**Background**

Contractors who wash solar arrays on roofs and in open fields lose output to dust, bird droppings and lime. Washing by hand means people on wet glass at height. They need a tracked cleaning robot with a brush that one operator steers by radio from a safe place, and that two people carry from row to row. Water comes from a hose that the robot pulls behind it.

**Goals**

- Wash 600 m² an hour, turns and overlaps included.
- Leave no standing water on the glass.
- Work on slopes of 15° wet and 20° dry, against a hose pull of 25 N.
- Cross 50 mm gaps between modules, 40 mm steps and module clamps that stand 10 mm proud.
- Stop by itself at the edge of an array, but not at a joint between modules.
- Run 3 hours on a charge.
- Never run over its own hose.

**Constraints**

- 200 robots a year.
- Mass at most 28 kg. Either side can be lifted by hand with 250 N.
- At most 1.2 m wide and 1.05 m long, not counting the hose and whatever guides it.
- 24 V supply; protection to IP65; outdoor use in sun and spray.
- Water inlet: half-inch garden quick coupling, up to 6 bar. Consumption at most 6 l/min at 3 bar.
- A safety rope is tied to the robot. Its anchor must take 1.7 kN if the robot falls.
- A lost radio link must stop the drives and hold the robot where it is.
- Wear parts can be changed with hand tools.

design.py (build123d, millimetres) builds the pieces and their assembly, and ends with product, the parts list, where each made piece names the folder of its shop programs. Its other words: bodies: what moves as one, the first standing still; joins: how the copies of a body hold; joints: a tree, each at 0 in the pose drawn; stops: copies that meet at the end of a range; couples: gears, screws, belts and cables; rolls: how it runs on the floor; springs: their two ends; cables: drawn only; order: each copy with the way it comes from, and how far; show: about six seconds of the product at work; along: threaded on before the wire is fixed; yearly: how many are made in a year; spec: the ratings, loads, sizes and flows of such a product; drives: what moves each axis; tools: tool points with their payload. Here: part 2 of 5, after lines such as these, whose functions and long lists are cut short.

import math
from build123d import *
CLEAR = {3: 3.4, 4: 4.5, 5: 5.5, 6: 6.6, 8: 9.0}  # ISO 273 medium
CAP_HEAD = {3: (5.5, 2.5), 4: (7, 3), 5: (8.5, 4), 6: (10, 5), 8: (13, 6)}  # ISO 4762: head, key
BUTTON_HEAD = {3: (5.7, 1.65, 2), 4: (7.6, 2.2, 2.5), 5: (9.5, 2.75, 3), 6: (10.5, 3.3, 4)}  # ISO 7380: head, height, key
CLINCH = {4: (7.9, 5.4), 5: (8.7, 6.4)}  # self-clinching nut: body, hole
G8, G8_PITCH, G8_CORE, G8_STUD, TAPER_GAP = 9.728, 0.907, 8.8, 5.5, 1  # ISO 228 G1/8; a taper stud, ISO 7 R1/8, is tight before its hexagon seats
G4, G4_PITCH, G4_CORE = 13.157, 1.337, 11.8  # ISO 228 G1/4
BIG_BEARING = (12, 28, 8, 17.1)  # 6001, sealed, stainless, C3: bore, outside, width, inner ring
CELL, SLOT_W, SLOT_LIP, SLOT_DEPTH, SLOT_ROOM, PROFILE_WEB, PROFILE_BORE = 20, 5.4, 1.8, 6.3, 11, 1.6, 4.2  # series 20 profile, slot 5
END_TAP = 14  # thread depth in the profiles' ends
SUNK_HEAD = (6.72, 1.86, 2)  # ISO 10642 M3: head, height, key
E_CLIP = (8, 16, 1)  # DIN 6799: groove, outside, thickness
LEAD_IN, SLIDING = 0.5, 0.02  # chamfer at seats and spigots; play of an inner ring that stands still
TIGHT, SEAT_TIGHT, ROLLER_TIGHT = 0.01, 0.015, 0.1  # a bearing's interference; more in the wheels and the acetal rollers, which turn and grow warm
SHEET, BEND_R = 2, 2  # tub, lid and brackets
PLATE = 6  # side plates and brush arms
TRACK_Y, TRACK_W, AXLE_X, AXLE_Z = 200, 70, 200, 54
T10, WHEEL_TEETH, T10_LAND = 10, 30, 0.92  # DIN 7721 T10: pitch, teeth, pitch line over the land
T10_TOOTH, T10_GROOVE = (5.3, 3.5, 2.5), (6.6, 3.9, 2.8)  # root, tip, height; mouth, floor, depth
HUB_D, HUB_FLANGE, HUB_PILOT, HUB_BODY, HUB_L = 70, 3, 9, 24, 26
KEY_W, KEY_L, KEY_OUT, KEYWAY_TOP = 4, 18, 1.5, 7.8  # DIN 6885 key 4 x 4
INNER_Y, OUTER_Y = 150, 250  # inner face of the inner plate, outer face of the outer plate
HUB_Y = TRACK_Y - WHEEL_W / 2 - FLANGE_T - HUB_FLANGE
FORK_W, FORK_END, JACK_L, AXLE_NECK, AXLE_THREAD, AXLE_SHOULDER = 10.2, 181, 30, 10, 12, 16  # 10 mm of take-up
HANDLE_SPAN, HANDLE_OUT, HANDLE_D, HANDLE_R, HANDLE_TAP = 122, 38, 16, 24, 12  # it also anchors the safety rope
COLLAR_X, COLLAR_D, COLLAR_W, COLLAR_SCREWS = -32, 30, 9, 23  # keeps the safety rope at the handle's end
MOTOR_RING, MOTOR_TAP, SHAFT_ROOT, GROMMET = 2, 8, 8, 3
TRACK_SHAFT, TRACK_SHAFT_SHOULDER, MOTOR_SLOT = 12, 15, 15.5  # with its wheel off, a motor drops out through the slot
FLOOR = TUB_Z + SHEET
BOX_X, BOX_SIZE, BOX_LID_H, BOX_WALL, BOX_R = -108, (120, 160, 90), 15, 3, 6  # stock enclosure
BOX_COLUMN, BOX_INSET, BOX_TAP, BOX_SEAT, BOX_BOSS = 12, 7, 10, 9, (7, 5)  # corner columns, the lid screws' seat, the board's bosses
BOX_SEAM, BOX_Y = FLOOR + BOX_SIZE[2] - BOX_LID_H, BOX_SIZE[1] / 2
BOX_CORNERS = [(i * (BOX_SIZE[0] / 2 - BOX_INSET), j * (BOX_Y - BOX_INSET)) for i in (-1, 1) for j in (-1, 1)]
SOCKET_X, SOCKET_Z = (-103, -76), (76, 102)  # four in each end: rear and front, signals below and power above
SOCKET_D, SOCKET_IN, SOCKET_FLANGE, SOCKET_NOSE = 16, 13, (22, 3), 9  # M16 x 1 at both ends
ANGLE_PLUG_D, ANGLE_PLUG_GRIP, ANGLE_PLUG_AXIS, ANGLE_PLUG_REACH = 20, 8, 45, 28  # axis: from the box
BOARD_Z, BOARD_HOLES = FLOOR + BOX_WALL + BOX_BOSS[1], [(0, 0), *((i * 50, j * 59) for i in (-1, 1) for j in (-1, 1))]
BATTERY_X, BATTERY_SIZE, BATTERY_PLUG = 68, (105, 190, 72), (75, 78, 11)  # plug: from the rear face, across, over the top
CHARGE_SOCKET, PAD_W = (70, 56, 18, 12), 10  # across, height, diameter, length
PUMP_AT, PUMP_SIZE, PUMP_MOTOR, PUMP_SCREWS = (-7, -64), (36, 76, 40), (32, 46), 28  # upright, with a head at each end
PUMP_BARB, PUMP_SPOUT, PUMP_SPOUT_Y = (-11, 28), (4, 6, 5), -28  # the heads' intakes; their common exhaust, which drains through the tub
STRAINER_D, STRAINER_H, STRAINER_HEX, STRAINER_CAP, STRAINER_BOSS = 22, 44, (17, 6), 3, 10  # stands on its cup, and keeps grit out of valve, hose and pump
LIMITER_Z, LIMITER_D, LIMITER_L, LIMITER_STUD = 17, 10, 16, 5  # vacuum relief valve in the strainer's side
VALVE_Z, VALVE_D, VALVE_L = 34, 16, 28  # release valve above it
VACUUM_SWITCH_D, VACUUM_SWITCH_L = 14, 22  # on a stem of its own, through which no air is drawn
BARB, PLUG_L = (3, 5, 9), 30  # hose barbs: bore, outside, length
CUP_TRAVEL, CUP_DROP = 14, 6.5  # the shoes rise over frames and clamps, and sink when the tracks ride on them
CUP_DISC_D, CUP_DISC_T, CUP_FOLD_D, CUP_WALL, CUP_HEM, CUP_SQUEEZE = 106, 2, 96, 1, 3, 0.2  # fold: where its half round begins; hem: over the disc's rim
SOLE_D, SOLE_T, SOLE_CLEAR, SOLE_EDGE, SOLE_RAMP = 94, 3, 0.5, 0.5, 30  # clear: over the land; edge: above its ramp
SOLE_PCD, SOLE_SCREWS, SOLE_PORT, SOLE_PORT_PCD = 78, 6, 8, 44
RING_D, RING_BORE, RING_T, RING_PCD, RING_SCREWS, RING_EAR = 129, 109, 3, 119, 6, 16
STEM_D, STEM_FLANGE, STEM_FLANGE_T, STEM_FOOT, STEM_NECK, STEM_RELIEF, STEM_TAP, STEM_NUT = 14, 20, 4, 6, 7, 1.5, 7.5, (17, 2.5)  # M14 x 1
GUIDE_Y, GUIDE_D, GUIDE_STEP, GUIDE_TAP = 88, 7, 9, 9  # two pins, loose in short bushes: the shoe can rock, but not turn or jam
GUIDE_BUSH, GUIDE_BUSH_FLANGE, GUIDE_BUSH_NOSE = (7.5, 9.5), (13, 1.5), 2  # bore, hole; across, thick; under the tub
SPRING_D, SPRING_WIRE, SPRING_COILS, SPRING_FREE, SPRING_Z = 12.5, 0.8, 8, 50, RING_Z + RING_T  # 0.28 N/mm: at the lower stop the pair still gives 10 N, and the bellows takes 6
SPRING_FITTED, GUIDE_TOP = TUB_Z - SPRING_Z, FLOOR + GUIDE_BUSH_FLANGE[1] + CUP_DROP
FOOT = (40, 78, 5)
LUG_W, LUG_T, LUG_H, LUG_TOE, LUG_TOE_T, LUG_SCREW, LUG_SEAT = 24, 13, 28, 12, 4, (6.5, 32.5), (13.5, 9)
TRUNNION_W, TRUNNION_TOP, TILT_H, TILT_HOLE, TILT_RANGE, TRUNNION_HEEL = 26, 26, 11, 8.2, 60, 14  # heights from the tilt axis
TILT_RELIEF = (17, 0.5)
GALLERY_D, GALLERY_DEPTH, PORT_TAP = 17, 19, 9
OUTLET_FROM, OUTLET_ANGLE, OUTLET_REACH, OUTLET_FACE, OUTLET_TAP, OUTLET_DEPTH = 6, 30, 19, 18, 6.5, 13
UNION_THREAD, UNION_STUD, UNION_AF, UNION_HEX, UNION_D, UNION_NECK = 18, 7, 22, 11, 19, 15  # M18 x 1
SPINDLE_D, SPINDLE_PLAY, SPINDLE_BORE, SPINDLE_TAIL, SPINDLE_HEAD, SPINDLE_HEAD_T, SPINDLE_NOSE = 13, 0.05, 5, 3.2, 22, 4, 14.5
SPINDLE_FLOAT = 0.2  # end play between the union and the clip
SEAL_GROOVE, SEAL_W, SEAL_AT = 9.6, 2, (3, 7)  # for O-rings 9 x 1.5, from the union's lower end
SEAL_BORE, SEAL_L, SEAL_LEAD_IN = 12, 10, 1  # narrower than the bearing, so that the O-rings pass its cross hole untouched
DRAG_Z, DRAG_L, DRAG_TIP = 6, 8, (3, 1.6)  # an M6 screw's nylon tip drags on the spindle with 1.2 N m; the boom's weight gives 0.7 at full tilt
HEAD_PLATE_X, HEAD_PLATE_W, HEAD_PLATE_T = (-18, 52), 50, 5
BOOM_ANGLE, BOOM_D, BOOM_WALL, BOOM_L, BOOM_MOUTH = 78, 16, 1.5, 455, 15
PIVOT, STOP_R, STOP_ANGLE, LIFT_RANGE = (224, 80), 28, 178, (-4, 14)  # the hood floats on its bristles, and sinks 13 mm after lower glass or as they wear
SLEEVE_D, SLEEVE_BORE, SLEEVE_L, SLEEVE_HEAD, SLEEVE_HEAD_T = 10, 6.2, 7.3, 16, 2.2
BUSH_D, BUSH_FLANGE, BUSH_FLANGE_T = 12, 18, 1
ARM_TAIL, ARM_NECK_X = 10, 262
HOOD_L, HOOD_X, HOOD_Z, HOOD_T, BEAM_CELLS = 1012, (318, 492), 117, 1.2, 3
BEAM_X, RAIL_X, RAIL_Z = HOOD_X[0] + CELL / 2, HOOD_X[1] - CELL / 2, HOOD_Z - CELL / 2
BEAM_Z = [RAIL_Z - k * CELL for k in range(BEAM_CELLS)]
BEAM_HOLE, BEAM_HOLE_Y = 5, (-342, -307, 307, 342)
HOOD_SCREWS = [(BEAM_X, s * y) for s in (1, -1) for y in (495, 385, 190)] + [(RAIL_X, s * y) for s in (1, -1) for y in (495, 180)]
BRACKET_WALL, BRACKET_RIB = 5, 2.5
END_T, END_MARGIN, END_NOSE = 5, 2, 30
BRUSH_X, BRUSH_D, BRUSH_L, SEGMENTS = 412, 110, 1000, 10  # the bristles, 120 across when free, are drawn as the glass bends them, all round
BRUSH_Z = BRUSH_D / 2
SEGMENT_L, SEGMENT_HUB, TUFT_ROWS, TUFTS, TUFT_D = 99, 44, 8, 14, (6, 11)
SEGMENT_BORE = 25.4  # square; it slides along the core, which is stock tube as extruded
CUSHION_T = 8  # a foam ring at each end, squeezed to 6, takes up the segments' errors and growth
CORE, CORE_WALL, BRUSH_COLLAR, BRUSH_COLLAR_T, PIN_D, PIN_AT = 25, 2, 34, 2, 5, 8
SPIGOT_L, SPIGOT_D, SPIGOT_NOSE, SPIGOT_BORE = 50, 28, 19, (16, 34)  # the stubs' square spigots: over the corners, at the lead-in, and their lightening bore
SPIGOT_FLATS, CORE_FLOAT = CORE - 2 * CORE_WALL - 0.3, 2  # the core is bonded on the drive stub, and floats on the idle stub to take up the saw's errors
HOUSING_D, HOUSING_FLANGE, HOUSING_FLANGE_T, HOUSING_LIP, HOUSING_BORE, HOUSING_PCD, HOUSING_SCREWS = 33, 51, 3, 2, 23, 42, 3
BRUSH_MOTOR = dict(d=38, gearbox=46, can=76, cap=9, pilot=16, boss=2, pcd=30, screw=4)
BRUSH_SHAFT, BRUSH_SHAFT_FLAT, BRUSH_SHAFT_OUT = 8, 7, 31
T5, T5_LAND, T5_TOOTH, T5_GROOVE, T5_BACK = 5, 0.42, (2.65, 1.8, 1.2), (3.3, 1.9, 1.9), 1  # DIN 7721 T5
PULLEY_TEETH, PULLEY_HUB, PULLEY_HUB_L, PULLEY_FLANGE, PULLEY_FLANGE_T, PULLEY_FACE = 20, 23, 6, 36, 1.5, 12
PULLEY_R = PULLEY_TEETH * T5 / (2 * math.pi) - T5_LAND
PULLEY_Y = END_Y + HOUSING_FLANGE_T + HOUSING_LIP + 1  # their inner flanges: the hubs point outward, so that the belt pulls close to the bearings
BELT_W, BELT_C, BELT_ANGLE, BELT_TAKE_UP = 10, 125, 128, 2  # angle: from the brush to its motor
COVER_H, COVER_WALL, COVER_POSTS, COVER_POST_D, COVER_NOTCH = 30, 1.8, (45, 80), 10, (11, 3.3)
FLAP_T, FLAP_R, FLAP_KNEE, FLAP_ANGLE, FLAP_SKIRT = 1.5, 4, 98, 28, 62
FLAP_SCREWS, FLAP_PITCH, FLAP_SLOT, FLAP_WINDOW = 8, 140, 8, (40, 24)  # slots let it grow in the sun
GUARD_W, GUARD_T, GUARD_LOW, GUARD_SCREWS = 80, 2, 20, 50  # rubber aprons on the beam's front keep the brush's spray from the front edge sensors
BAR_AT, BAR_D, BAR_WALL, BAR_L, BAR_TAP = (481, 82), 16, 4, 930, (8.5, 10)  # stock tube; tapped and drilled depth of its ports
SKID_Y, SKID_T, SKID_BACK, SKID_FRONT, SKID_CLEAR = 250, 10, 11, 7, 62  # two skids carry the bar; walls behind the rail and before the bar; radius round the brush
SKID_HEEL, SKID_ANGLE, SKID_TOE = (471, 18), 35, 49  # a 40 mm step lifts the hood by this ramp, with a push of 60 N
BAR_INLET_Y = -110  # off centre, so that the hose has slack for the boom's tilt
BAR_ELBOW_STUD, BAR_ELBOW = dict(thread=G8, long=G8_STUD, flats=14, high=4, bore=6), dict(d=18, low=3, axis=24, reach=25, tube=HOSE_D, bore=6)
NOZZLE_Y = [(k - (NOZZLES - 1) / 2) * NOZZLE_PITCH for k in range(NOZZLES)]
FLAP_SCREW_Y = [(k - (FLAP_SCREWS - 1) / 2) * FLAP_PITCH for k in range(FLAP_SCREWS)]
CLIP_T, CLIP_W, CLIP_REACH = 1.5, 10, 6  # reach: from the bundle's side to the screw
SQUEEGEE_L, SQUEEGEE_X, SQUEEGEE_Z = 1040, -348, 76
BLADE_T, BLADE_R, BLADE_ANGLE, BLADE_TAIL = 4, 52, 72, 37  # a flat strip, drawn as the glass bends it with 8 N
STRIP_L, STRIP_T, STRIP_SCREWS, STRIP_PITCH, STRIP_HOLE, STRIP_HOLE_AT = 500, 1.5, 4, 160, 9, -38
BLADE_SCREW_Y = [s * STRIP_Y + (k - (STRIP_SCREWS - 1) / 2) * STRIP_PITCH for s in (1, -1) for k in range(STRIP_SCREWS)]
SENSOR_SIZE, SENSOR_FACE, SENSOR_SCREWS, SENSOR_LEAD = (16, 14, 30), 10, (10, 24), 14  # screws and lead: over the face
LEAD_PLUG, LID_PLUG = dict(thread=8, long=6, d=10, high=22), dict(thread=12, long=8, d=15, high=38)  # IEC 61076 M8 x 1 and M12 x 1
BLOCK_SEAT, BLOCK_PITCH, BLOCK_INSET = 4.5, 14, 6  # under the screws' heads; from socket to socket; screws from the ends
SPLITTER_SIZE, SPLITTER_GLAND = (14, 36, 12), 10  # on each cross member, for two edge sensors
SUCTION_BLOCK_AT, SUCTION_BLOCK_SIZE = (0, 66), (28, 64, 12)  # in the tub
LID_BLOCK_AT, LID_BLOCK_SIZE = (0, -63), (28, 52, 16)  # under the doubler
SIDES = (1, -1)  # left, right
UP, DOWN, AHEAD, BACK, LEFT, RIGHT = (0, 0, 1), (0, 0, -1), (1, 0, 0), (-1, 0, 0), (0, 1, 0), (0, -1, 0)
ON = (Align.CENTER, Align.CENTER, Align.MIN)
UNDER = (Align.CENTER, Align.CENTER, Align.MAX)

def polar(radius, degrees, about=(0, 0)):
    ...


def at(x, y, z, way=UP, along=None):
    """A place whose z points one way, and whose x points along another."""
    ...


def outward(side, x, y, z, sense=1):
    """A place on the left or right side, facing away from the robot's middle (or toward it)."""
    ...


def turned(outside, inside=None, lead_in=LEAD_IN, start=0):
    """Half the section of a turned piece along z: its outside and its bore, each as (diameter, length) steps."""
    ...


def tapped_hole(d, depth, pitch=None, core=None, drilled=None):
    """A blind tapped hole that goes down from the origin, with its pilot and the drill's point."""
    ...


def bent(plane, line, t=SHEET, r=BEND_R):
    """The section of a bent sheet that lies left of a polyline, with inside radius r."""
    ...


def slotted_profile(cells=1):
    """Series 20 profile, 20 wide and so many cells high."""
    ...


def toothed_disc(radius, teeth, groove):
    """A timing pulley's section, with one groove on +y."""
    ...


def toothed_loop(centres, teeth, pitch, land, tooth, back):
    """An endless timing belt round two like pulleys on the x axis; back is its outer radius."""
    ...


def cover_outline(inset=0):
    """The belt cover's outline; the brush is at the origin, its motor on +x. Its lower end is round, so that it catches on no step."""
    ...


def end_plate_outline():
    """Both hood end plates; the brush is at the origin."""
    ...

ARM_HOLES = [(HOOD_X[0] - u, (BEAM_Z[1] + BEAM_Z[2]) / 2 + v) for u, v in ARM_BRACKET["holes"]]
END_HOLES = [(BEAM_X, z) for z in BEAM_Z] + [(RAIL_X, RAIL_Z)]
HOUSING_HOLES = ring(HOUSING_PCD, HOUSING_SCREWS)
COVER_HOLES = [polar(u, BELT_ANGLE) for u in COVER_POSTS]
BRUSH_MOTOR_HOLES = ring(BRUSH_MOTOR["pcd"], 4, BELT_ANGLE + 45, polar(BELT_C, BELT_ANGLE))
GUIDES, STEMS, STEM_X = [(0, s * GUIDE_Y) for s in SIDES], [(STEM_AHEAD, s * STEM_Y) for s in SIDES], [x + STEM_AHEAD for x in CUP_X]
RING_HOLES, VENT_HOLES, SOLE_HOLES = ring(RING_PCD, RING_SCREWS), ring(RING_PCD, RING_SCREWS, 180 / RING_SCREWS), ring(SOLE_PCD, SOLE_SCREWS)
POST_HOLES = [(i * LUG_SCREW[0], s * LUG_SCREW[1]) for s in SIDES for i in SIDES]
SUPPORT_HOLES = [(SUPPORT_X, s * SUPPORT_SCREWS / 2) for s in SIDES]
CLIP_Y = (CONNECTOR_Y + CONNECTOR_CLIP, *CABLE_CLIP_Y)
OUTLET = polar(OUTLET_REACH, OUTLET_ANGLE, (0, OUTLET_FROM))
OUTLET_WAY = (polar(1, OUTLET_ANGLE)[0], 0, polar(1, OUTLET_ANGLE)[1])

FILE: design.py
def make_cup_sole():
    """Clamps the lip's root and closes the shoe, so that a clamp or bolt head finds nothing to hook in; its ports are too small for one, and too wide to silt up."""
    ramp = (SOLE_T - SOLE_EDGE) / math.tan(math.radians(SOLE_RAMP))
    with BuildPart() as sole:
        with BuildSketch(Plane.XZ):
            Polygon((0, 0), (SOLE_D / 2 - ramp, 0), (SOLE_D / 2, SOLE_T - SOLE_EDGE), (SOLE_D / 2, SOLE_T), (0, SOLE_T), align=None)
        revolve(axis=Axis.Z)
        with PolarLocations(SOLE_PORT_PCD / 2, SOLE_SCREWS):
            Hole(SOLE_PORT / 2)
        with Locations(*[at(x, y, 0, DOWN) for x, y in SOLE_HOLES]):
            CounterSinkHole(CLEAR[3] / 2, SUNK_HEAD[0] / 2, counter_sink_angle=90)
    return sole.part


def make_cup_ring():
    """Clamps the bellows on the shoe, and carries the guide pins on two ears."""
    with BuildPart() as band:
        with BuildSketch() as outline:
            Circle(RING_D / 2)
            SlotCenterToCenter(2 * GUIDE_Y, RING_EAR, rotation=90)
            fillet(outline.vertices().filter_by(lambda v: RING_BORE / 2 < abs(v.Y) < RING_D / 2), 4)
            Circle(RING_BORE / 2, mode=Mode.SUBTRACT)
            for holes, d in ((RING_HOLES + VENT_HOLES, CLEAR[3]), (GUIDES, CLEAR[4])):
                with Locations(*holes):
                    Circle(d / 2, mode=Mode.SUBTRACT)
        extrude(amount=RING_T)
    return band.part


def make_cup_disc():
    with BuildPart() as disc:
        with BuildSketch():
            Circle(CUP_DISC_D / 2)
            with Locations(*STEMS):
                Circle((STEM_D + 0.3) / 2, mode=Mode.SUBTRACT)
        extrude(amount=CUP_DISC_T)
    return disc.part


def make_cup_stem():
    """Two hollow stems hold each disc under the tub: one takes the strainer, the other the vacuum switch. z = 0 lies on the disc; the port is G1/8."""
    relief = (STEM_D - 1.5, STEM_RELIEF)
    with BuildPart() as stem:
        revolve(turned([(STEM_D, STEM_FOOT - STEM_RELIEF), relief, (STEM_FLANGE, STEM_FLANGE_T), relief, (STEM_D, STEM_NECK - STEM_RELIEF)], G8_CORE, 0.3, -STEM_FOOT), Axis.Z)
        with Locations((0, 0, STEM_FLANGE_T + STEM_NECK)):
            Cylinder(G8 / 2, STEM_TAP, align=UNDER, mode=Mode.SUBTRACT)
    return stem.part


def make_cup_guide():
    """Stands on the ring; its step stops the shoe's rise, and a washer on its top the fall."""
    long, step = GUIDE_TOP - SPRING_Z, SPRING_FITTED - GUIDE_BUSH_NOSE - CUP_TRAVEL
    with BuildPart() as guide:
        revolve(turned([(GUIDE_STEP, step), (GUIDE_D, long - step)], lead_in=0.3), Axis.Z)
        with Locations(at(0, 0, long), at(0, 0, 0, DOWN)):
            add(tapped_hole(4, GUIDE_TAP), mode=Mode.SUBTRACT)
    return guide.part


def make_cup_spring():
    with BuildPart() as spring:
        Cylinder(SPRING_D / 2, SPRING_FITTED, align=ON)
        Hole(SPRING_D / 2 - SPRING_WIRE)
    return spring.part


# ---------------------------------------------------------------- post and boom
def make_post_foot():
    with BuildPart() as foot:
        with BuildSketch():
            RectangleRounded(*FOOT[:2], 3)
        extrude(amount=FOOT[2])
        with Locations(*POST_HOLES):
            Hole(CLEAR[4] / 2)
    return foot.part


def make_tapped_lug():
    """The right lug, with the tilt screw's thread; y = 0 is the face that the trunnion is clamped against."""
    with BuildPart() as lug:
        with BuildSketch(Plane.YZ):
            Polygon((0, 0), (LUG_T + LUG_TOE, 0), (LUG_T + LUG_TOE, LUG_TOE_T), (LUG_T, LUG_TOE_T), (LUG_T, LUG_H), (0, LUG_H), align=None)
        extrude(amount=LUG_W / 2, both=True)
        with Locations(at(0, LUG_T, TILT_H, LEFT)):
            Hole(8 / 2)
        with Locations(*[(i * LUG_SCREW[0], LUG_SCREW[1] - TRUNNION_W / 2) for i in SIDES]):
            Hole(CLEAR[4] / 2)
    return lug.part


def make_post_lug():
    """The left lug, with a seat for the tilt screw's head."""
    with BuildPart() as lug:
        add(make_tapped_lug())
        with Locations(at(0, LUG_T, TILT_H, LEFT)):
            Hole(TILT_HOLE / 2)
            Cylinder(LUG_SEAT[0] / 2, LUG_SEAT[1], align=UNDER, mode=Mode.SUBTRACT)
    return lug.part


def trunnion_side():
    """Its sole stops it upright, and its heel when it is tilted right back."""
    half, heel = TRUNNION_W / 2, polar(TILT_H, 270 - TILT_RANGE)
    high, low = (polar(s * OUTLET_FACE / 2, OUTLET_ANGLE + 90, OUTLET) for s in SIDES)
    with BuildSketch() as side:
        with BuildLine():
            ThreePointArc(heel, polar(TILT_H, 270 - TILT_RANGE / 2), (0, -TILT_H))
            Polyline((0, -TILT_H), (TRUNNION_HEEL, -TILT_H), low, high, (high[0], TRUNNION_TOP), (-half, TRUNNION_TOP), (-half, heel[1] + (half + heel[0]) * math.tan(math.radians(TILT_RANGE))), heel)
        make_face()
        fillet(side.vertices().sort_by_distance(high)[0], 6.5)
    return side.sketch


def make_trunnion():
    """Tilts about y at the origin; water comes down the gallery and leaves forward."""
    with BuildPart() as block:
        with BuildSketch(Plane.XZ):
            add(trunnion_side())
        extrude(amount=TRUNNION_W / 2, both=True)
        with Locations(at(0, 0, 0, LEFT)):
            Hole(TILT_HOLE / 2)
        with Locations(*[outward(s, 0, TRUNNION_W / 2, 0) for s in SIDES]):
            Cylinder(TILT_RELIEF[0] / 2, TILT_RELIEF[1], align=UNDER, mode=Mode.SUBTRACT)
        with Locations((0, 0, TRUNNION_TOP)):
            Cylinder(GALLERY_D / 2, GALLERY_DEPTH, align=UNDER, mode=Mode.SUBTRACT)
            Cylinder(UNION_THREAD / 2, PORT_TAP, align=UNDER, mode=Mode.SUBTRACT)
        with Locations(at(OUTLET[0], 0, OUTLET[1], OUTLET_WAY, LEFT)):
            add(tapped_hole(G8, OUTLET_TAP, G8_PITCH, G8_CORE, OUTLET_DEPTH), mode=Mode.SUBTRACT)
    return block.part


def make_union_body():
    """From hexagon bar; its bore is the spindle's bearing above, and the seal face below."""
    corner, bore = UNION_AF / math.cos(math.radians(30)), [(SEAL_BORE, SEAL_L), (SPINDLE_D, UNION_STUD + UNION_HEX + UNION_NECK - SEAL_L)]
    with BuildPart() as body:
        revolve(turned([(UNION_THREAD, UNION_STUD - 2), (UNION_THREAD - 1.5, 2), (corner + 0.1, UNION_HEX), (UNION_D, UNION_NECK)], bore, start=-UNION_STUD), Axis.Z)
        with Locations((0, 0, SEAL_L - UNION_STUD)):
            Cone(SEAL_BORE / 2, SPINDLE_D / 2, SEAL_LEAD_IN, align=UNDER, mode=Mode.SUBTRACT)
        with BuildSketch(Plane.XY.offset(-UNION_STUD)):
            RegularPolygon(UNION_AF / 2, 6, major_radius=False)
        extrude(amount=UNION_STUD + UNION_HEX + UNION_NECK, mode=Mode.INTERSECT)
        with Locations(at(0, 0, DRAG_Z, LEFT)):
            Cylinder(6 / 2, UNION_AF, align=ON, mode=Mode.SUBTRACT)
    return body.part


def make_spindle():
    """z = 0 lies at the union's lower end; the lowest groove takes a DIN 6799 clip 8."""
    d, journal, step = SEAL_BORE - SPINDLE_PLAY, UNION_STUD + UNION_HEX + UNION_NECK, SEAL_L + LEAD_IN
    steps = [(d, SPINDLE_TAIL - SPINDLE_FLOAT - E_CLIP[2] - 0.05), (E_CLIP[0], E_CLIP[2] + 0.05), (d, SPINDLE_FLOAT + SEAL_AT[0] - SEAL_W / 2), (SEAL_GROOVE, SEAL_W), (d, SEAL_AT[1] - SEAL_AT[0] - SEAL_W), (SEAL_GROOVE, SEAL_W),
             (d, step - SEAL_AT[1] - SEAL_W / 2), (SPINDLE_D - SPINDLE_PLAY, journal - step), (SPINDLE_HEAD, SPINDLE_HEAD_T), (UNION_THREAD - 1.5, 2), (UNION_THREAD, SPINDLE_NOSE - 2)]
    with BuildPart() as spindle:
        revolve(turned(steps, SPINDLE_BORE, start=-SPINDLE_TAIL), Axis.Z)
        with Locations((0, 0, journal + SPINDLE_HEAD_T + SPINDLE_NOSE)):
            add(tapped_hole(G4, PORT_TAP, G4_PITCH, G4_CORE, PORT_TAP + 2.5), mode=Mode.SUBTRACT)
    return spindle.part


def make_head_plate():
    with BuildPart() as plate:
        with BuildSketch():
            with Locations((sum(HEAD_PLATE_X) / 2, 0)):
                RectangleRounded(HEAD_PLATE_X[1] - HEAD_PLATE_X[0], HEAD_PLATE_W, 2)
            Circle((UNION_THREAD + 0.3) / 2, mode=Mode.SUBTRACT)
        extrude(amount=HEAD_PLATE_T)
        with Locations(*SUPPORT_HOLES):
            Hole(5 / 2)
    return plate.part


def make_boom():
    with BuildPart() as boom:
        Cylinder(BOOM_D / 2, BOOM_L, align=ON)
        with Locations((0, 0, BOOM_L)):
            CounterSinkHole(BOOM_D / 2 - BOOM_WALL, BOOM_MOUTH / 2, counter_sink_angle=90)  # no sharp edge chafes the tube
    return boom.part


# ---------------------------------------------------------------- brush module
def make_brush_arm():
    """Turns about the origin; the arc slot round the stop sleeve ends its travel both ways."""
    front, neck = HOOD_X[0] - PIVOT[0], ARM_NECK_X - PIVOT[0]
    low, high, slot = BEAM_Z[2] - CELL / 2 - PIVOT[1], BEAM_Z[1] + CELL / 2 - PIVOT[1], SLEEVE_D + 0.3
    tail = -STOP_R - ARM_TAIL
    with BuildPart() as arm:
        with BuildSketch() as outline:
            Polygon((tail, -ARM_TAIL), (neck - CELL, -ARM_TAIL - 2), (neck, low), (front, low), (front, high), (tail, high), align=None)
            fillet(outline.vertices().group_by(Axis.X)[0], ARM_TAIL - 1)
            fillet(outline.vertices().filter_by(lambda v: v.X > 0), 3)
            play = math.degrees(0.15 / STOP_R)
            SlotArc(Edge.make_circle(STOP_R, start_angle=STOP_ANGLE - LIFT_RANGE[1] + play, end_angle=STOP_ANGLE - LIFT_RANGE[0] - play), slot, mode=Mode.SUBTRACT)
        extrude(amount=PLATE / 2, both=True)
        Hole(BUSH_D / 2)
        with Locations(*[(x - PIVOT[0], z - PIVOT[1]) for x, z in ARM_HOLES]):
            Hole(5 / 2)
    return arm.part


def make_pivot_sleeve():
    with BuildPart() as sleeve:
        revolve(turned([(SLEEVE_D - 0.05, SLEEVE_L), (SLEEVE_HEAD, SLEEVE_HEAD_T)], SLEEVE_BORE, 0.3), Axis.Z)
    return sleeve.part


def make_hood_beam():
    with BuildPart() as beam:
        extrude(slotted_profile(BEAM_CELLS), HOOD_L / 2, both=True)
        with Locations(at(0, 0, HOOD_L / 2), at(0, 0, -HOOD_L / 2, DOWN)), GridLocations(0, CELL, 1, BEAM_CELLS):
            Cylinder(5 / 2, END_TAP, align=UNDER, mode=Mode.SUBTRACT)
        with Locations(*[at(0, z - BEAM_Z[1], y, AHEAD) for z in BEAM_Z for y in BEAM_HOLE_Y]):
            Cylinder(BEAM_HOLE / 2, CELL, mode=Mode.SUBTRACT)
    return beam.part


def make_hood_rail():
    with BuildPart() as rail:
        extrude(slotted_profile(), HOOD_L / 2, both=True)
        with Locations(at(0, 0, HOOD_L / 2), at(0, 0, -HOOD_L / 2, DOWN)):
            Cylinder(5 / 2, END_TAP, align=UNDER, mode=Mode.SUBTRACT)
    return rail.part


def make_hood_sheet():
    middle = sum(HOOD_X) / 2
    with BuildPart() as sheet:
        with BuildSketch():
            RectangleRounded(HOOD_X[1] - HOOD_X[0] - 4, HOOD_L - 1, 2)
            with Locations(*[(x - middle, y) for x, y in HOOD_SCREWS + [(BEAM_X, y) for y in CLIP_Y]]):
                Circle(CLEAR[4] / 2, mode=Mode.SUBTRACT)
        extrude(amount=HOOD_T)
    return sheet.part


def make_idle_end_plate():
    with BuildPart() as plate:
        extrude(end_plate_outline(), END_T / 2, both=True)
        for holes, d in (([(0, 0)], HOUSING_D + 0.2), (HOUSING_HOLES, 4), ([(x - BRUSH_X, z - BRUSH_Z) for x, z in END_HOLES], CLEAR[5])):
            with Locations(*holes):
                Hole(d / 2)
    return plate.part


def make_drive_end_plate():
    """The idle end plate with a lobe for the motor, whose slots tension the belt."""
    with BuildPart() as plate:
        with BuildSketch():
            add(end_plate_outline())
            add(cover_outline(), rotation=BELT_ANGLE)
            with Locations(polar(BELT_C, BELT_ANGLE)):
                SlotCenterToCenter(BELT_TAKE_UP, BRUSH_MOTOR["pilot"] + 0.3, rotation=BELT_ANGLE, mode=Mode.SUBTRACT)
            with Locations(*BRUSH_MOTOR_HOLES):
                SlotCenterToCenter(BELT_TAKE_UP, CLEAR[4], rotation=BELT_ANGLE, mode=Mode.SUBTRACT)
        extrude(amount=END_T / 2, both=True)
        for holes, d in (([(0, 0)], HOUSING_D + 0.2), (HOUSING_HOLES + COVER_HOLES, 4), ([(x - BRUSH_X, z - BRUSH_Z) for x, z in END_HOLES], CLEAR[5])):
            with Locations(*holes):
                Hole(d / 2)
    return plate.part


def make_bearing_housing():
    """Goes through an end plate from outside; z = 0 lies on the plate's inner face."""
    _, seat, width, _ = BIG_BEARING
    with BuildPart() as housing:
        revolve(turned([(HOUSING_D, END_T), (HOUSING_FLANGE, HOUSING_FLANGE_T), (HOUSING_D, HOUSING_LIP)], [(seat - TIGHT, width), (HOUSING_BORE, END_T + HOUSING_FLANGE_T + HOUSING_LIP - width)]), Axis.Z)
        with Locations(*HOUSING_HOLES):
            Hole(CLEAR[4] / 2)
    return housing.part


def make_brush_core():
    with BuildPart() as core:
        with BuildSketch():
            RectangleRounded(CORE, CORE, CORE_WALL + 0.5)
            RectangleRounded(CORE - 2 * CORE_WALL, CORE - 2 * CORE_WALL, 0.5, mode=Mode.SUBTRACT)
        extrude(amount=BRUSH_L / 2, both=True)
        with Locations(at(0, 0, BRUSH_L / 2 - PIN_AT, AHEAD)):
            Cylinder(PIN_D / 2, 2 * CORE, mode=Mode.SUBTRACT)
    return core.part


def spigot_section():
    with BuildSketch() as square:
        Rectangle(SPIGOT_FLATS, SPIGOT_FLATS)
    return square.sketch


def brush_stub(shorter=0, *more):
    """What both brush stubs have: a square, hollow spigot with a lead-in, collar, shoulder and 6001 seat; z = 0 lies on the core's end."""
    shoulder, nose = (HOOD_L - BRUSH_L) / 2 - BRUSH_COLLAR_T - shorter, (SPIGOT_D - SPIGOT_NOSE) / 2
    steps = [(SPIGOT_D, SPIGOT_L - nose), (BRUSH_COLLAR, BRUSH_COLLAR_T), (AXLE_SHOULDER, shoulder), (BIG_BEARING[0] + TIGHT, BIG_BEARING[2] + 1), *more]
    with BuildPart() as stub:
        revolve(turned(steps, start=nose - SPIGOT_L), Axis.Z)
        with Locations((0, 0, -SPIGOT_L)):
            Cone(SPIGOT_NOSE / 2, SPIGOT_D / 2, nose, align=ON)
        with Locations((0, 0, nose - SPIGOT_L)):
            Cylinder(SPIGOT_D / 2, nose, align=ON)
        with BuildSketch():
            Circle(BRUSH_COLLAR / 2)
            add(spigot_section(), mode=Mode.SUBTRACT)
        extrude(amount=-SPIGOT_L, mode=Mode.SUBTRACT)
        with Locations(at(0, 0, -SPIGOT_L, DOWN)):
            Hole(SPIGOT_BORE[0] / 2, SPIGOT_BORE[1])
    return stub.part


def make_idle_stub():
    """Its bearing locates it, and the core floats on its square; it pulls out with the end plate to change the segments."""
    return brush_stub(CORE_FLOAT)


def make_drive_stub():
    """Its flats drive the core; bonded in and pinned, the two are one shaft, on which the belt's pull bears with 0.5 MPa."""
    end = (HOOD_L - BRUSH_L) / 2 + BRUSH_SHAFT_OUT
    with BuildPart() as stub:
        add(brush_stub(0, (BRUSH_SHAFT - 0.02, BRUSH_SHAFT_OUT - BIG_BEARING[2] - 1)))
        with Locations(at(0, 0, -PIN_AT, AHEAD)):
            Cylinder(PIN_D / 2, CORE, mode=Mode.SUBTRACT)
        with Locations((BRUSH_SHAFT_FLAT - BRUSH_SHAFT / 2, 0, end)):
            Box(2, BRUSH_SHAFT, end - (PULLEY_Y - BRUSH_L / 2), align=(Align.MIN, Align.CENTER, Align.MAX), mode=Mode.SUBTRACT)  # flat for the set screw
    return stub.part


def make_brush_cushion():
    with BuildPart() as cushion:
        with BuildSketch():
            Circle(SEGMENT_HUB / 2)
            RectangleRounded(CORE, CORE, CORE_WALL, mode=Mode.SUBTRACT)
        extrude(amount=CUSHION_T)
    return cushion.part


def make_belt_cover():
    """z = 0 lies on the end plate, and the cover below it."""
    screw = Vector(BEAM_X - BRUSH_X, BEAM_Z[0] - BRUSH_Z).rotate(Axis.Z, -BELT_ANGLE)
    with BuildPart() as cover:
        extrude(cover_outline(), COVER_H, dir=DOWN)
        chamfer(cover.edges().group_by(Axis.Z)[0], 1)
        extrude(cover_outline(COVER_WALL), COVER_H - COVER_WALL, dir=DOWN, mode=Mode.SUBTRACT)
        with Locations(*[(u, 0) for u in COVER_POSTS]):
            Cylinder(COVER_POST_D / 2, COVER_H, align=UNDER)
            Hole(CLEAR[4] / 2)
        with Locations(screw):
            Cylinder(COVER_NOTCH[0] / 2, COVER_NOTCH[1], align=UNDER, mode=Mode.SUBTRACT)  # clears the beam's top screw
    return cover.part


def make_flap():
    """Splash flap; the origin lies on the rail's front face, at the height of its slot."""
    knee = (0, FLAP_KNEE - RAIL_Z)
    window = polar((FLAP_KNEE - BAR_AT[1]) / math.cos(math.radians(FLAP_ANGLE)), FLAP_ANGLE - 90, knee)
    way = polar(1, FLAP_ANGLE)
    with BuildPart() as flap:
        extrude(bent(Plane.XZ, [(0, CELL / 2), knee, polar(FLAP_SKIRT, FLAP_ANGLE - 90, knee)], FLAP_T, FLAP_R), BRUSH_L / 2 + 4, both=True)
        with BuildSketch(Plane.YZ), Locations(*[(y, 0) for y in FLAP_SCREW_Y]):
            SlotOverall(FLAP_SLOT, CLEAR[4])
        extrude(amount=2 * FLAP_T, both=True, mode=Mode.SUBTRACT)
        with BuildSketch(Plane(at(window[0], BAR_INLET_Y + (BAR_ELBOW["reach"] - BAR_ELBOW["d"] / 2) / 2, window[1], (way[0], 0, way[1]), LEFT))):
            RectangleRounded(*FLAP_WINDOW, 2)  # for the inlet elbow
        extrude(amount=2 * FLAP_T, both=True, mode=Mode.SUBTRACT)
    return flap.part


def make_splash_guard():
    """The origin lies at the height of the beam's lowest slot."""
    with BuildPart() as guard:
        with BuildSketch():
            with Locations((0, CELL / 2)):
                RectangleRounded(GUARD_W, BEAM_Z[-1] + CELL / 2 - GUARD_LOW, 4, align=(Align.CENTER, Align.MAX))
            with GridLocations(GUARD_SCREWS, 0, 2, 1):
                Circle(CLEAR[4] / 2, mode=Mode.SUBTRACT)
        extrude(amount=GUARD_T)
    return guard.part


def make_skid():
    """Hangs on the rail's rear face and under it; the spray bar passes through."""
    rear, front, under, top = RAIL_X - CELL / 2, BAR_AT[0] + BAR_D / 2 + SKID_FRONT, RAIL_Z - CELL / 2, HOOD_Z - 2
    toe = SKID_HEEL[0] + (SKID_TOE - SKID_HEEL[1]) / math.tan(math.radians(SKID_ANGLE))
    with BuildPart() as skid:
        with BuildSketch() as outline:
            Polygon((rear - SKID_BACK, SKID_HEEL[1]), SKID_HEEL, (toe, SKID_TOE), (toe, SKID_TOE + 4), (front, BAR_AT[1] - 6), (front, BAR_AT[1] + 6), (HOOD_X[1] - 1, under), (rear, under),
                    (rear, top), (rear - SKID_BACK, top), align=None)
            with Locations((BRUSH_X, BRUSH_Z)):
                Circle(SKID_CLEAR, mode=Mode.SUBTRACT)
            fillet(outline.vertices().filter_by(lambda v: v.Y < SKID_HEEL[1] + 1 or v.X > toe - 1), 2)
            with Locations(BAR_AT):
                Circle((BAR_D + 0.3) / 2, mode=Mode.SUBTRACT)
        extrude(amount=SKID_T / 2, both=True)
        with Locations(at(rear, RAIL_Z, 0, BACK)):
            Cylinder(CLEAR[4] / 2, SKID_BACK, align=ON, mode=Mode.SUBTRACT)
        with Locations(at(*BAR_AT, 0, AHEAD)):
            Cylinder(4 / 2, BAR_D, align=ON, mode=Mode.SUBTRACT)  # a set screw keeps the bar's aim
    return skid.part

def make_spray_bar():
    with BuildPart() as bar:
        Cylinder(BAR_D / 2, BAR_L)
        Hole(BAR_D / 2 - BAR_WALL)
        with Locations(at(0, 0, BAR_L / 2), at(0, 0, -BAR_L / 2, DOWN)):
            Cylinder(G8_CORE / 2, END_TAP + 3, align=UNDER, mode=Mode.SUBTRACT)
            Cylinder(G8 / 2, END_TAP, align=UNDER, mode=Mode.SUBTRACT)  # for the plugs
        with Locations(*[at(0, -BAR_D / 2, y, RIGHT) for y in NOZZLE_Y], at(BAR_D / 2, 0, -BAR_INLET_Y, AHEAD)):
            add(tapped_hole(G8, BAR_TAP[0], G8_PITCH, G8_CORE, BAR_TAP[1]), mode=Mode.SUBTRACT)
    return bar.part


# ---------------------------------------------------------------- squeegee
def make_squeegee_rail():
    with BuildPart() as rail:
        extrude(slotted_profile(), SQUEEGEE_L / 2, both=True)
    return rail.part


def make_blade():
    """Trails behind its rail; the origin lies on the rail's rear face, at the height of its slot."""
    run = (BLADE_R + BLADE_T) * math.tan(math.radians(BLADE_ANGLE / 2)) + BLADE_TAIL
    knee = run * math.cos(math.radians(BLADE_ANGLE)) - SQUEEGEE_Z
    with BuildPart() as blade:
        extrude(bent(Plane.XZ, [polar(run, 270 - BLADE_ANGLE, (0, knee)), (0, knee), (0, CELL / 2)], BLADE_T, BLADE_R), SQUEEGEE_L / 2, both=True)
        with Locations(*[at(0, y, 0, AHEAD) for y in BLADE_SCREW_Y]):
            Cylinder(CLEAR[4] / 2, 4 * BLADE_T, mode=Mode.SUBTRACT)
    return blade.part


def make_clamp_strip():
    with BuildPart() as strip:
        with BuildSketch():
            RectangleRounded(STRIP_L, CELL, 1)
            with GridLocations(STRIP_PITCH, 0, STRIP_SCREWS, 1):
                Circle(CLEAR[4] / 2, mode=Mode.SUBTRACT)
            with Locations((STRIP_HOLE_AT, 0)):
                Circle(STRIP_HOLE / 2, mode=Mode.SUBTRACT)
        extrude(amount=STRIP_T)
    return strip.part


# ---------------------------------------------------------------- bought: fasteners and bearings
def make_cap_screw(d, length):
    head, key = CAP_HEAD[d]
    with BuildPart() as screw:
        revolve(turned([(d, length), (head, d)], lead_in=d / 10, start=-length), Axis.Z)
        with BuildSketch(Plane.XY.offset(d)):
            RegularPolygon(key / 2, 6, major_radius=False)
        extrude(amount=-0.55 * d, mode=Mode.SUBTRACT)
    return screw.part


def make_button_screw(d, length):
    head, high, key = BUTTON_HEAD[d]
    with BuildPart() as screw:
        with BuildSketch(Plane.XZ):
            with BuildLine():
                Polyline((0.7 * key, high), (0, high), (0, -length), (0.4 * d, -length), (d / 2, d / 10 - length), (d / 2, 0), (head / 2, 0), (head / 2, 0.15 * high))
                RadiusArc((head / 2, 0.15 * high), (0.7 * key, high), -0.6 * head)
            make_face()
        revolve(axis=Axis.Z)
        with BuildSketch(Plane.XY.offset(high)):
            RegularPolygon(key / 2, 6, major_radius=False)
        extrude(amount=-0.6 * high, mode=Mode.SUBTRACT)
    return screw.part


def make_sunk_screw(d, length):
    head, high, key = SUNK_HEAD
    with BuildPart() as screw:
        with BuildSketch(Plane.XZ):
            Polygon((0, 0), (0, -length), (0.4 * d, -length), (d / 2, d / 10 - length), (d / 2, -high), (head / 2, 0), align=None)
        revolve(axis=Axis.Z)
        with BuildSketch():
            RegularPolygon(key / 2, 6, major_radius=False)
        extrude(amount=-0.7 * high, mode=Mode.SUBTRACT)
    return screw.part


def make_hex_screw(d, length, flats, high):
    with BuildPart() as screw:
        revolve(turned([(d, length)], lead_in=d / 10, start=-length), Axis.Z)
        Cylinder(d / 2, d / 10, align=UNDER)
        with BuildSketch():
            RegularPolygon(flats / 2, 6, major_radius=False)
        extrude(amount=high)
    return screw.part


def make_nut(d, flats, high, collar=0):
    with BuildPart() as nut:
        with BuildSketch():
            RegularPolygon(flats / 2, 6, major_radius=False)
        extrude(amount=high)
        if collar:
            Cylinder(0.46 * flats, high + collar, align=ON)  # holds the nylon insert
        Hole(d / 2)
    return nut.part


def make_washer(bore, outside, t):
    with BuildPart() as washer:
        Cylinder(outside / 2, t, align=ON)
        Hole(bore / 2)
    return washer.part


def make_clinch_nut(d):
    with BuildPart() as nut:
        revolve(turned([(CLINCH[d][1], 0.9), (CLINCH[d][0], 2)], d, 0, -0.9), Axis.Z)
    return nut.part


def make_slot_nut(d):
    """z = 0 lies on the profile's face, and the slot runs along x."""
    with BuildPart() as nut:
        with BuildSketch(Plane.YZ):
            side = [(2.7, -3.7), (4, -2.4), (4, 0), (2.6, 0), (2.6, 0.8)]
            with Locations((0, -SLOT_LIP)):
                Polygon(*side, *[(-u, v) for u, v in side[::-1]], align=None)
        extrude(amount=11.5 / 2, both=True)
        Hole(d / 2)
    return nut.part


def make_inner_ring(bearing):
    bore, _, width, land = bearing
    return make_washer(bore, land, width)


def make_outer_ring(bearing):
    """With its balls and seals."""
    _, outside, width, land = bearing
    with BuildPart() as outer:
        Cylinder(outside / 2, width, align=ON)
        Hole(land / 2 + 0.1)
        with Locations(at(0, 0, width), at(0, 0, 0, DOWN)):
            Cylinder(outside / 2 - 2, 0.3, align=UNDER, mode=Mode.SUBTRACT)
    return outer.part


def make_circlip(groove, t, width, lug):
    with BuildPart() as clip:
        with BuildSketch():
            Circle(groove / 2 + width)
            with PolarLocations(groove / 2 + lug / 2, 2, 245, 100):
                Circle(lug / 2 - 0.05)
                Circle(lug / 5, mode=Mode.SUBTRACT)
            Circle(groove / 2, mode=Mode.SUBTRACT)
            Rectangle(groove / 4, groove, align=(Align.CENTER, Align.MAX), mode=Mode.SUBTRACT)
        extrude(amount=t)
    return clip.part


def make_e_clip():
    with BuildPart() as clip:
        with BuildSketch():
            Circle(E_CLIP[1] / 2)
            Circle(E_CLIP[0] / 2, mode=Mode.SUBTRACT)
            Rectangle(E_CLIP[1], 0.82 * E_CLIP[0], align=(Align.MIN, Align.CENTER), mode=Mode.SUBTRACT)
        extrude(amount=E_CLIP[2])
    return clip.part


def make_o_ring():
    with BuildPart() as seal:
        Torus((9 + 1.5) / 2, 1.5 / 2)
    return seal.part


def make_key():
    with BuildPart() as key:
        with BuildSketch(Plane.YZ):
            SlotOverall(KEY_L, KEY_W, rotation=90)
        extrude(amount=-KEY_W)
    return key.part


def make_spring_pin():
    with BuildPart() as pin:
        revolve(turned([(PIN_D, CORE - 1)], PIN_D - 2, 0.3, (1 - CORE) / 2), Axis.Z)
    return pin.part


def make_pivot_bush():
    with BuildPart() as bush:
        revolve(turned([(BUSH_FLANGE, BUSH_FLANGE_T), (BUSH_D + 0.08, PLATE)], SLEEVE_D, 0), Axis.Z)  # sold oversize, for an H7 seat
    return bush.part


def make_guide_bush():
    """Snaps into the tub; z = 0 lies on its floor."""
    (bore, hole), (flange, flange_t), nose = GUIDE_BUSH, GUIDE_BUSH_FLANGE, -SHEET - GUIDE_BUSH_NOSE
    with BuildPart() as bush:
        with BuildSketch(Plane.XZ):
            Polygon((bore / 2, nose), (hole / 2 - 0.2, nose), (hole / 2 + 0.4, -SHEET), (hole / 2, -SHEET), (hole / 2, 0), (flange / 2, 0), (flange / 2, flange_t), (bore / 2, flange_t), align=None)
        revolve(axis=Axis.Z)
        with PolarLocations(0, 2, 45, 180):
            Box(flange, 1.5, -nose, align=UNDER, mode=Mode.SUBTRACT)
    return bush.part


def make_drag_screw():
    """z = 0 lies on its nylon tip."""
    with BuildPart() as screw:
        revolve(turned([DRAG_TIP, (6, DRAG_L - DRAG_TIP[1])], lead_in=0.3), Axis.Z)
        with BuildSketch(Plane.XY.offset(DRAG_L)):
            RegularPolygon(3 / 2, 6, major_radius=False)
        extrude(amount=-3.5, mode=Mode.SUBTRACT)
    return screw.part


def make_corner_bracket(leg, width, rib, holes):
    """Die-cast bracket for series 20 profile; its legs run along x and y."""
    with BuildPart() as bracket:
        with BuildSketch():
            Rectangle(leg, BRACKET_WALL, align=(Align.MIN, Align.MIN))
            Rectangle(BRACKET_WALL, leg, align=(Align.MIN, Align.MIN))
        extrude(amount=width / 2, both=True)
        with BuildSketch(Plane.XY.offset(width / 2 - BRACKET_RIB), Plane.XY.offset(-width / 2)):
            Polygon((BRACKET_WALL, BRACKET_WALL), (rib, BRACKET_WALL), (BRACKET_WALL, rib), align=None)
            Polygon((BRACKET_WALL + 2, BRACKET_WALL + 2), (rib - 10, BRACKET_WALL + 2), (BRACKET_WALL + 2, rib - 10), align=None, mode=Mode.SUBTRACT)
        extrude(amount=BRACKET_RIB)
        with Locations(*[at(u, 0, v, LEFT) for u, v in holes], *[at(0, u, v, AHEAD) for u, v in holes]):
            Cylinder(CLEAR[5] / 2, BRACKET_WALL, align=ON, mode=Mode.SUBTRACT)
    return bracket.part


def make_collar_half():
    """Half of a two-piece shaft collar; each half has one tapped and one plain hole."""
    with BuildPart() as half:
        with BuildSketch(Plane.YZ):
            Circle(COLLAR_D / 2)
            Circle(HANDLE_D / 2, mode=Mode.SUBTRACT)
        extrude(amount=COLLAR_W / 2, both=True)
        split(bisect_by=Plane.XY.offset(0.3))
        with Locations((0, -COLLAR_SCREWS / 2)):
            Hole(3 / 2)
        with Locations((0, COLLAR_SCREWS / 2, 3)):
            Hole(CLEAR[3] / 2)
            Cylinder(6 / 2, COLLAR_D, align=ON, mode=Mode.SUBTRACT)
    return half.part


def make_p_clip(d):
    """The screw stands on the origin, and the bundle runs along y."""
    with BuildPart() as clip:
        with BuildSketch(Plane.XZ):
            with Locations((-CLIP_W / 2, 0)):
                Rectangle(CLIP_W / 2 + CLIP_REACH + d / 2, 2 * CLIP_T, align=(Align.MIN, Align.MIN))
            with Locations(clip_axis(d)):
                Circle(d / 2 + CLIP_T)
                Circle(d / 2, mode=Mode.SUBTRACT)
        extrude(amount=CLIP_W / 2, both=True)
        Hole(CLEAR[4] / 2)
    return clip.part


def clip_axis(d):
    return CLIP_REACH + d / 2, CLIP_T + d / 2


# ---------------------------------------------------------------- bought: drives
def make_gearbox(motor, shaft):
    """z = 0 lies on its mounting face."""
    with BuildPart() as gearbox:
        revolve(turned([(motor["d"], motor["gearbox"]), (motor["pilot"], motor["boss"])], start=-motor["gearbox"]), Axis.Z)
        with PolarLocations(motor["pcd"] / 2, 4, 45):
            Cylinder(motor["screw"] / 2, MOTOR_TAP, align=UNDER, mode=Mode.SUBTRACT)
        Cylinder(shaft / 2 + 0.05, 2 * SHAFT_ROOT, mode=Mode.SUBTRACT)
    return gearbox.part


def make_motor_flange(motor):
    with BuildPart() as flange:
        Cylinder(motor["d"] / 2, MOTOR_RING, align=UNDER)
    return flange.part


def make_motor_can(motor):
    with BuildPart() as can:
        Cylinder(motor["d"] / 2 - 0.5, motor["can"], align=UNDER)
    return can.part


def make_motor_cap(motor, side_lead):
    """Covers the motor's rear end; the lead leaves through a grommet in its side or its back."""
    with BuildPart() as cap:
        Cylinder(motor["d"] / 2, motor["cap"], align=UNDER)
        fillet(cap.edges().group_by(Axis.Z)[0], 2)
        with Locations(at(motor["d"] / 2, 0, -motor["cap"] / 2, AHEAD) if side_lead else at(0, 0, -motor["cap"], DOWN)):
            Cylinder(5, 2 * GROMMET)
    return cap.part


def motor_stack(motor):
    """How far behind the mounting face lie the front flange, the can, the rear flange, the cap and the end."""
    can = motor["gearbox"] + MOTOR_RING
    return motor["gearbox"], can, can + motor["can"], can + motor["can"] + MOTOR_RING, can + motor["can"] + MOTOR_RING + motor["cap"]


def make_track_motor_shaft():
    shoulder = HUB_Y - INNER_Y
    with BuildPart() as shaft:
        revolve(turned([(TRACK_SHAFT_SHOULDER, SHAFT_ROOT + shoulder), (TRACK_SHAFT, HUB_L - 1)], start=-SHAFT_ROOT), Axis.Z)
        with Locations((TRACK_SHAFT / 2 + KEY_OUT, 0, shoulder + HUB_L / 2)):
            add(make_key(), mode=Mode.SUBTRACT)
        with Locations((0, 0, shoulder + HUB_L - 1)):
            Cylinder(5 / 2, 13, align=UNDER, mode=Mode.SUBTRACT)
    return shaft.part


def make_brush_motor_shaft():
    with BuildPart() as shaft:
        revolve(turned([(BRUSH_SHAFT, SHAFT_ROOT + BRUSH_SHAFT_OUT)], start=-SHAFT_ROOT), Axis.Z)
        with Locations((BRUSH_SHAFT_FLAT - BRUSH_SHAFT / 2, 0, PULLEY_Y - HOOD_L / 2)):
            Box(2, BRUSH_SHAFT, BRUSH_SHAFT_OUT, align=(Align.MIN, Align.CENTER, Align.MIN), mode=Mode.SUBTRACT)
    return shaft.part


def make_track():
    with BuildPart() as track:
        extrude(toothed_loop(2 * AXLE_X, WHEEL_TEETH, T10, T10_LAND, T10_TOOTH, AXLE_Z), TRACK_W / 2, both=True)
    return track.part


def make_brush_belt():
    with BuildPart() as belt:
        extrude(toothed_loop(BELT_C, PULLEY_TEETH, T5, T5_LAND, T5_TOOTH, PULLEY_R + T5_BACK), BELT_W / 2, both=True)
    return belt.part


def make_pulley():
    with BuildPart() as pulley:
        Cylinder(PULLEY_HUB / 2, PULLEY_HUB_L, align=ON)
        with Locations((0, 0, PULLEY_HUB_L), (0, 0, PULLEY_HUB_L + PULLEY_FLANGE_T + PULLEY_FACE)):
            Cylinder(PULLEY_FLANGE / 2, PULLEY_FLANGE_T, align=ON)
        with BuildSketch(Plane.XY.offset(PULLEY_HUB_L + PULLEY_FLANGE_T)):
            add(toothed_disc(PULLEY_R, PULLEY_TEETH, T5_GROOVE))
        extrude(amount=PULLEY_FACE)
        Hole(BRUSH_SHAFT / 2)
        with Locations(at(0, 0, PULLEY_HUB_L / 2, AHEAD)):
            Cylinder(4 / 2, PULLEY_HUB, align=ON, mode=Mode.SUBTRACT)
    return pulley.part


def make_set_screw(d, length):
    with BuildPart() as screw:
        revolve(turned([(d, length)], start=-length), Axis.Z)
        with BuildSketch():
            RegularPolygon(d / 4, 6, major_radius=False)
        extrude(amount=-0.6 * d, mode=Mode.SUBTRACT)
    return screw.part


def make_brush_segment():
    """Nylon tufts set in staggered rows in a hub that slides on the square core."""
    long, tip = SEGMENT_L, math.sqrt(BRUSH_D**2 - TUFT_D[1] ** 2) / 2
    with BuildPart() as tuft:
        for reach, d in zip((SEGMENT_HUB / 2 - 1, tip), TUFT_D):
            with BuildSketch(Plane.YZ.offset(reach)):
                RegularPolygon(d / 2, 6)
        loft()
    with BuildPart() as segment:
        Cylinder(SEGMENT_HUB / 2, long, align=ON)
        with Locations(*[Location((0, 0, (row + 0.5) * long / TUFT_ROWS), (0, 0, (k + row % 2 / 2) * 360 / TUFTS)) for row in range(TUFT_ROWS) for k in range(TUFTS)]):
            add(tuft.part)
        with BuildSketch():
            RectangleRounded(SEGMENT_BORE, SEGMENT_BORE, CORE_WALL)
        extrude(amount=long, mode=Mode.SUBTRACT)
    return segment.part


# ---------------------------------------------------------------- bought: electrics
def box_shell(high):
    """Base or lid of the enclosure, open upward, with a column in each corner."""
    with BuildSketch() as room:
        Rectangle(BOX_SIZE[0] - 2 * BOX_WALL, BOX_SIZE[1] - 2 * BOX_WALL)
        with Locations(*[(x + math.copysign(BOX_WALL, x), y + math.copysign(BOX_WALL, y)) for x, y in BOX_CORNERS]):
            RectangleRounded(BOX_COLUMN + 2 * BOX_WALL, BOX_COLUMN + 2 * BOX_WALL, BOX_R, mode=Mode.SUBTRACT)
    with BuildPart() as shell:
        with BuildSketch():
            RectangleRounded(*BOX_SIZE[:2], BOX_R)
        extrude(amount=high)
        with BuildSketch(Plane.XY.offset(BOX_WALL)):
            add(room.sketch)
        extrude(amount=high, mode=Mode.SUBTRACT)
    return shell.part


def make_control_box():
    with BuildPart() as box:
        add(box_shell(BOX_SEAM - FLOOR))
        with Locations((0, 0, BOX_WALL)), Locations(*BOARD_HOLES):
            Cylinder(BOX_BOSS[0] / 2, BOX_BOSS[1], align=ON)
            Cylinder(3 / 2, BOX_BOSS[1], align=ON, mode=Mode.SUBTRACT)
        with Locations(*[at(x, y, z, way) for x, y in BOX_CORNERS for z, way in ((0, DOWN), (BOX_SEAM - FLOOR, UP))]):
            Cylinder(4 / 2, BOX_TAP, align=UNDER, mode=Mode.SUBTRACT)
        with Locations(*[at(x - BOX_X, 0, z - FLOOR, LEFT) for x in SOCKET_X for z in SOCKET_Z]):
            Hole((SOCKET_D + 0.2) / 2)
    return box.part


def make_box_lid():
    """z = 0 lies on its top; the gasket in its rim is left out"""
    with BuildPart() as lid:
        add(box_shell(BOX_LID_H))
        with Locations(*BOX_CORNERS):
            Hole(CLEAR[4] / 2)
            Cylinder(8 / 2, BOX_LID_H - BOX_SEAT, align=ON, mode=Mode.SUBTRACT)
    return lid.part


def make_socket():
    """z = 0 lies on the box."""
    with BuildPart() as socket:
        revolve(turned([(SOCKET_D, SOCKET_IN), SOCKET_FLANGE, (SOCKET_D, SOCKET_NOSE)], start=-SOCKET_IN), Axis.Z)
        with BuildSketch(Plane.XY.offset(SOCKET_FLANGE[1] + SOCKET_NOSE)):
            Circle(SOCKET_D / 2 - 2)
            with Locations((SOCKET_D / 2 - 2, 0)):
                Circle(1, mode=Mode.SUBTRACT)  # key
        extrude(amount=-ANGLE_PLUG_GRIP / 2, mode=Mode.SUBTRACT)
    return socket.part


def make_angle_plug():
    """z = 0 lies on its socket's nose, and the lead leaves along x. It is drawn as one with its coupling ring"""
    axis = ANGLE_PLUG_AXIS - SOCKET_FLANGE[1] - SOCKET_NOSE
    with BuildPart() as plug:
        revolve(turned([(ANGLE_PLUG_D + 1, 2 * ANGLE_PLUG_GRIP), (ANGLE_PLUG_D - 3, axis - ANGLE_PLUG_GRIP)], [(SOCKET_D, ANGLE_PLUG_GRIP), (0, axis)], start=-ANGLE_PLUG_GRIP), Axis.Z)
        with Locations(at(0, 0, axis, AHEAD)):
            Sphere(ANGLE_PLUG_D / 2 - 0.5)
            add(revolve(turned([(ANGLE_PLUG_D - 4, ANGLE_PLUG_REACH - 14), (ANGLE_PLUG_D - 2, 9), (ANGLE_PLUG_D - 7, 5)]), Axis.Z, mode=Mode.PRIVATE))
    return plug.part


def make_edge_sensor():
    """z = 0 lies on its face, which looks down; either side may lie on the plate, and its lead leaves along x."""
    with BuildPart() as sensor:
        Box(*SENSOR_SIZE, align=ON)
        fillet(sensor.edges().filter_by(Axis.Y), 2)
        Cylinder(SENSOR_FACE / 2, 0.5, align=ON, mode=Mode.SUBTRACT)
        with Locations(*[at(0, 0, z, LEFT) for z in SENSOR_SCREWS]):
            Hole(CLEAR[3] / 2)
        with Locations(at(SENSOR_SIZE[0] / 2, 0, SENSOR_LEAD, AHEAD)):
            Cylinder(4, GROMMET, align=ON)
    return sensor.part


def block_ports():
    """For each distributor, the mouths of its M8 sockets, and where its trunk comes in."""
    (wide, long, high), top = SPLITTER_SIZE, SUCTION_BLOCK_SIZE[2]
    splitter = [outward(s, 0, long / 2, high / 2) for s in SIDES], at(wide / 2, SPLITTER_GLAND, high / 2, AHEAD)
    suction = [at(i * BLOCK_PITCH / 2, k * BLOCK_PITCH, top) for i, rows in ((-1, (-1, 0, 1)), (1, (0, 1))) for k in rows], at(0, SUCTION_BLOCK_SIZE[1] / 2, top / 2, LEFT)
    wide, _, high = LID_BLOCK_SIZE
    return splitter, suction, ([*(at(-wide / 2, k * BLOCK_PITCH, high / 2, BACK) for k in (-1, 0, 1)), at(wide / 2, -BLOCK_PITCH, high / 2, AHEAD)], at(wide / 2, 0, high / 2, AHEAD))


def make_distributor(size, sockets, trunk, screws=2, trunk_plug=None):
    """z = 0 lies on what it is screwed to. Its trunk is moulded on, or else plugged in."""
    with BuildPart() as block:
        with BuildSketch():
            RectangleRounded(*size[:2], 2)
        extrude(amount=size[2])
        with Locations((0, 0, size[2])), GridLocations(0, size[1] - 2 * BLOCK_INSET, 1, screws):
            CounterBoreHole(CLEAR[4] / 2, 8.5 / 2, size[2] - BLOCK_SEAT)
        for places, plug in ((sockets, LEAD_PLUG), *[([trunk], trunk_plug)] * bool(trunk_plug)):
            with Locations(*places):
                Cylinder(plug["thread"] / 2, plug["long"] + 1, align=UNDER, mode=Mode.SUBTRACT)
        if not trunk_plug:
            with Locations(trunk):
                Cylinder(4, GROMMET, align=ON)
    return block.part


def make_lead_plug(thread, long, d, high):
    """Moulded on its lead; z = 0 lies on its socket's mouth. It is drawn as one with its coupling screw"""
    with BuildPart() as plug:
        revolve(turned([(thread, long), (d, high / 4), (d - 1, high / 2), (d - 3, high / 4)], lead_in=0.3, start=-long), Axis.Z)
    return plug.part


def make_battery():
    inset, across, over = BATTERY_PLUG
    with BuildPart() as battery:
        Box(*BATTERY_SIZE, align=ON)
        fillet(battery.edges(), 4)
        with Locations((inset - BATTERY_SIZE[0] / 2, across, BATTERY_SIZE[2])):
            Box(2 * over, 2 * over, 2 * over, align=(Align.MIN, Align.CENTER, Align.MIN))
            with Locations(at(0, 0, over, BACK)):
                Cylinder(16 / 2, 7, align=ON)  # keyed socket
        with Locations(at(BATTERY_SIZE[0] / 2, *CHARGE_SOCKET[:2], AHEAD)):
            Cylinder(CHARGE_SOCKET[2] / 2, CHARGE_SOCKET[3], align=ON)  # capped charging socket, reached under the lid's front edge
    return battery.part


def make_battery_plug():
    with BuildPart() as plug:
        revolve(turned([(19, 10), (16, PLUG_L - 16), (11, 6)], [(16, 7), (0, PLUG_L - 7)]), Axis.Z)
    return plug.part


def make_pump():
    with BuildPart() as pump:
        Box(*PUMP_SIZE, align=ON)
        fillet(pump.edges().filter_by(Axis.Y), 3)
        with Locations((0, 0, PUMP_SIZE[2])):
            Cylinder(PUMP_MOTOR[0] / 2, PUMP_MOTOR[1], align=ON)
            with Locations(*[(PUMP_BARB[0], s * PUMP_BARB[1]) for s in SIDES]):
                add(make_washer(*BARB))
        with Locations(at(0, PUMP_SPOUT_Y, 0, DOWN)):
            add(make_washer(*PUMP_SPOUT))
        with GridLocations(0, PUMP_SCREWS, 1, 2):
            Cylinder(4 / 2, MOTOR_TAP, align=ON, mode=Mode.SUBTRACT)
    return pump.part


def make_valve():
    """Lets air into its cup; its lead leaves its end."""
    with BuildPart() as valve:
        revolve(turned([(5, LIMITER_STUD), (LIMITER_D, 6), (VALVE_D, VALVE_L - 6)], [(2.5, LIMITER_STUD), (0, VALVE_L)], 0.3, -LIMITER_STUD), Axis.Z)
        add(make_nut(LIMITER_D - 2, LIMITER_D + 1, 4))
    return valve.part


def make_strainer():
    """z = 0 lies on its stem. The screen comes out under the cap, which carries the barb."""
    body = [(G8, G8_STUD), (STRAINER_HEX[0] - 1, STRAINER_HEX[1]), (STRAINER_D, STRAINER_H - STRAINER_HEX[1] - STRAINER_CAP), (STRAINER_D - 2, STRAINER_CAP)]
    with BuildPart() as strainer:
        revolve(turned(body, [(6, G8_STUD + STRAINER_HEX[1]), (0, STRAINER_H - STRAINER_HEX[1])], start=-G8_STUD), Axis.Z)
        add(make_nut(G8, *STRAINER_HEX))
        with Locations((0, 0, STRAINER_H)):
            add(make_washer(*BARB))
        with Locations(*[at(0, STRAINER_D / 2, z, LEFT) for z in (LIMITER_Z, VALVE_Z)]):
            Cylinder(STRAINER_BOSS / 2, LIMITER_STUD, align=UNDER)
            Cylinder(5 / 2, LIMITER_STUD + 1, align=UNDER, mode=Mode.SUBTRACT)
    return strainer.part


def make_vacuum_switch():
    with BuildPart() as switch:
        revolve(turned([(G8, G8_STUD), (VACUUM_SWITCH_D, VACUUM_SWITCH_L)], [(6, G8_STUD), (0, VACUUM_SWITCH_L)], 0.3, -G8_STUD), Axis.Z)
        add(make_nut(LIMITER_D, VACUUM_SWITCH_D + 1, 5))
    return switch.part


def make_vacuum_limiter():
    """Lets air in above its setting, so that a cup which seals well can't stall the tracks."""
    with BuildPart() as limiter:
        revolve(turned([(5, LIMITER_STUD), (LIMITER_D, LIMITER_L)], 2.5, 0.3, -LIMITER_STUD), Axis.Z)
        add(make_nut(LIMITER_D - 2, LIMITER_D + 1, 4))
    return limiter.part
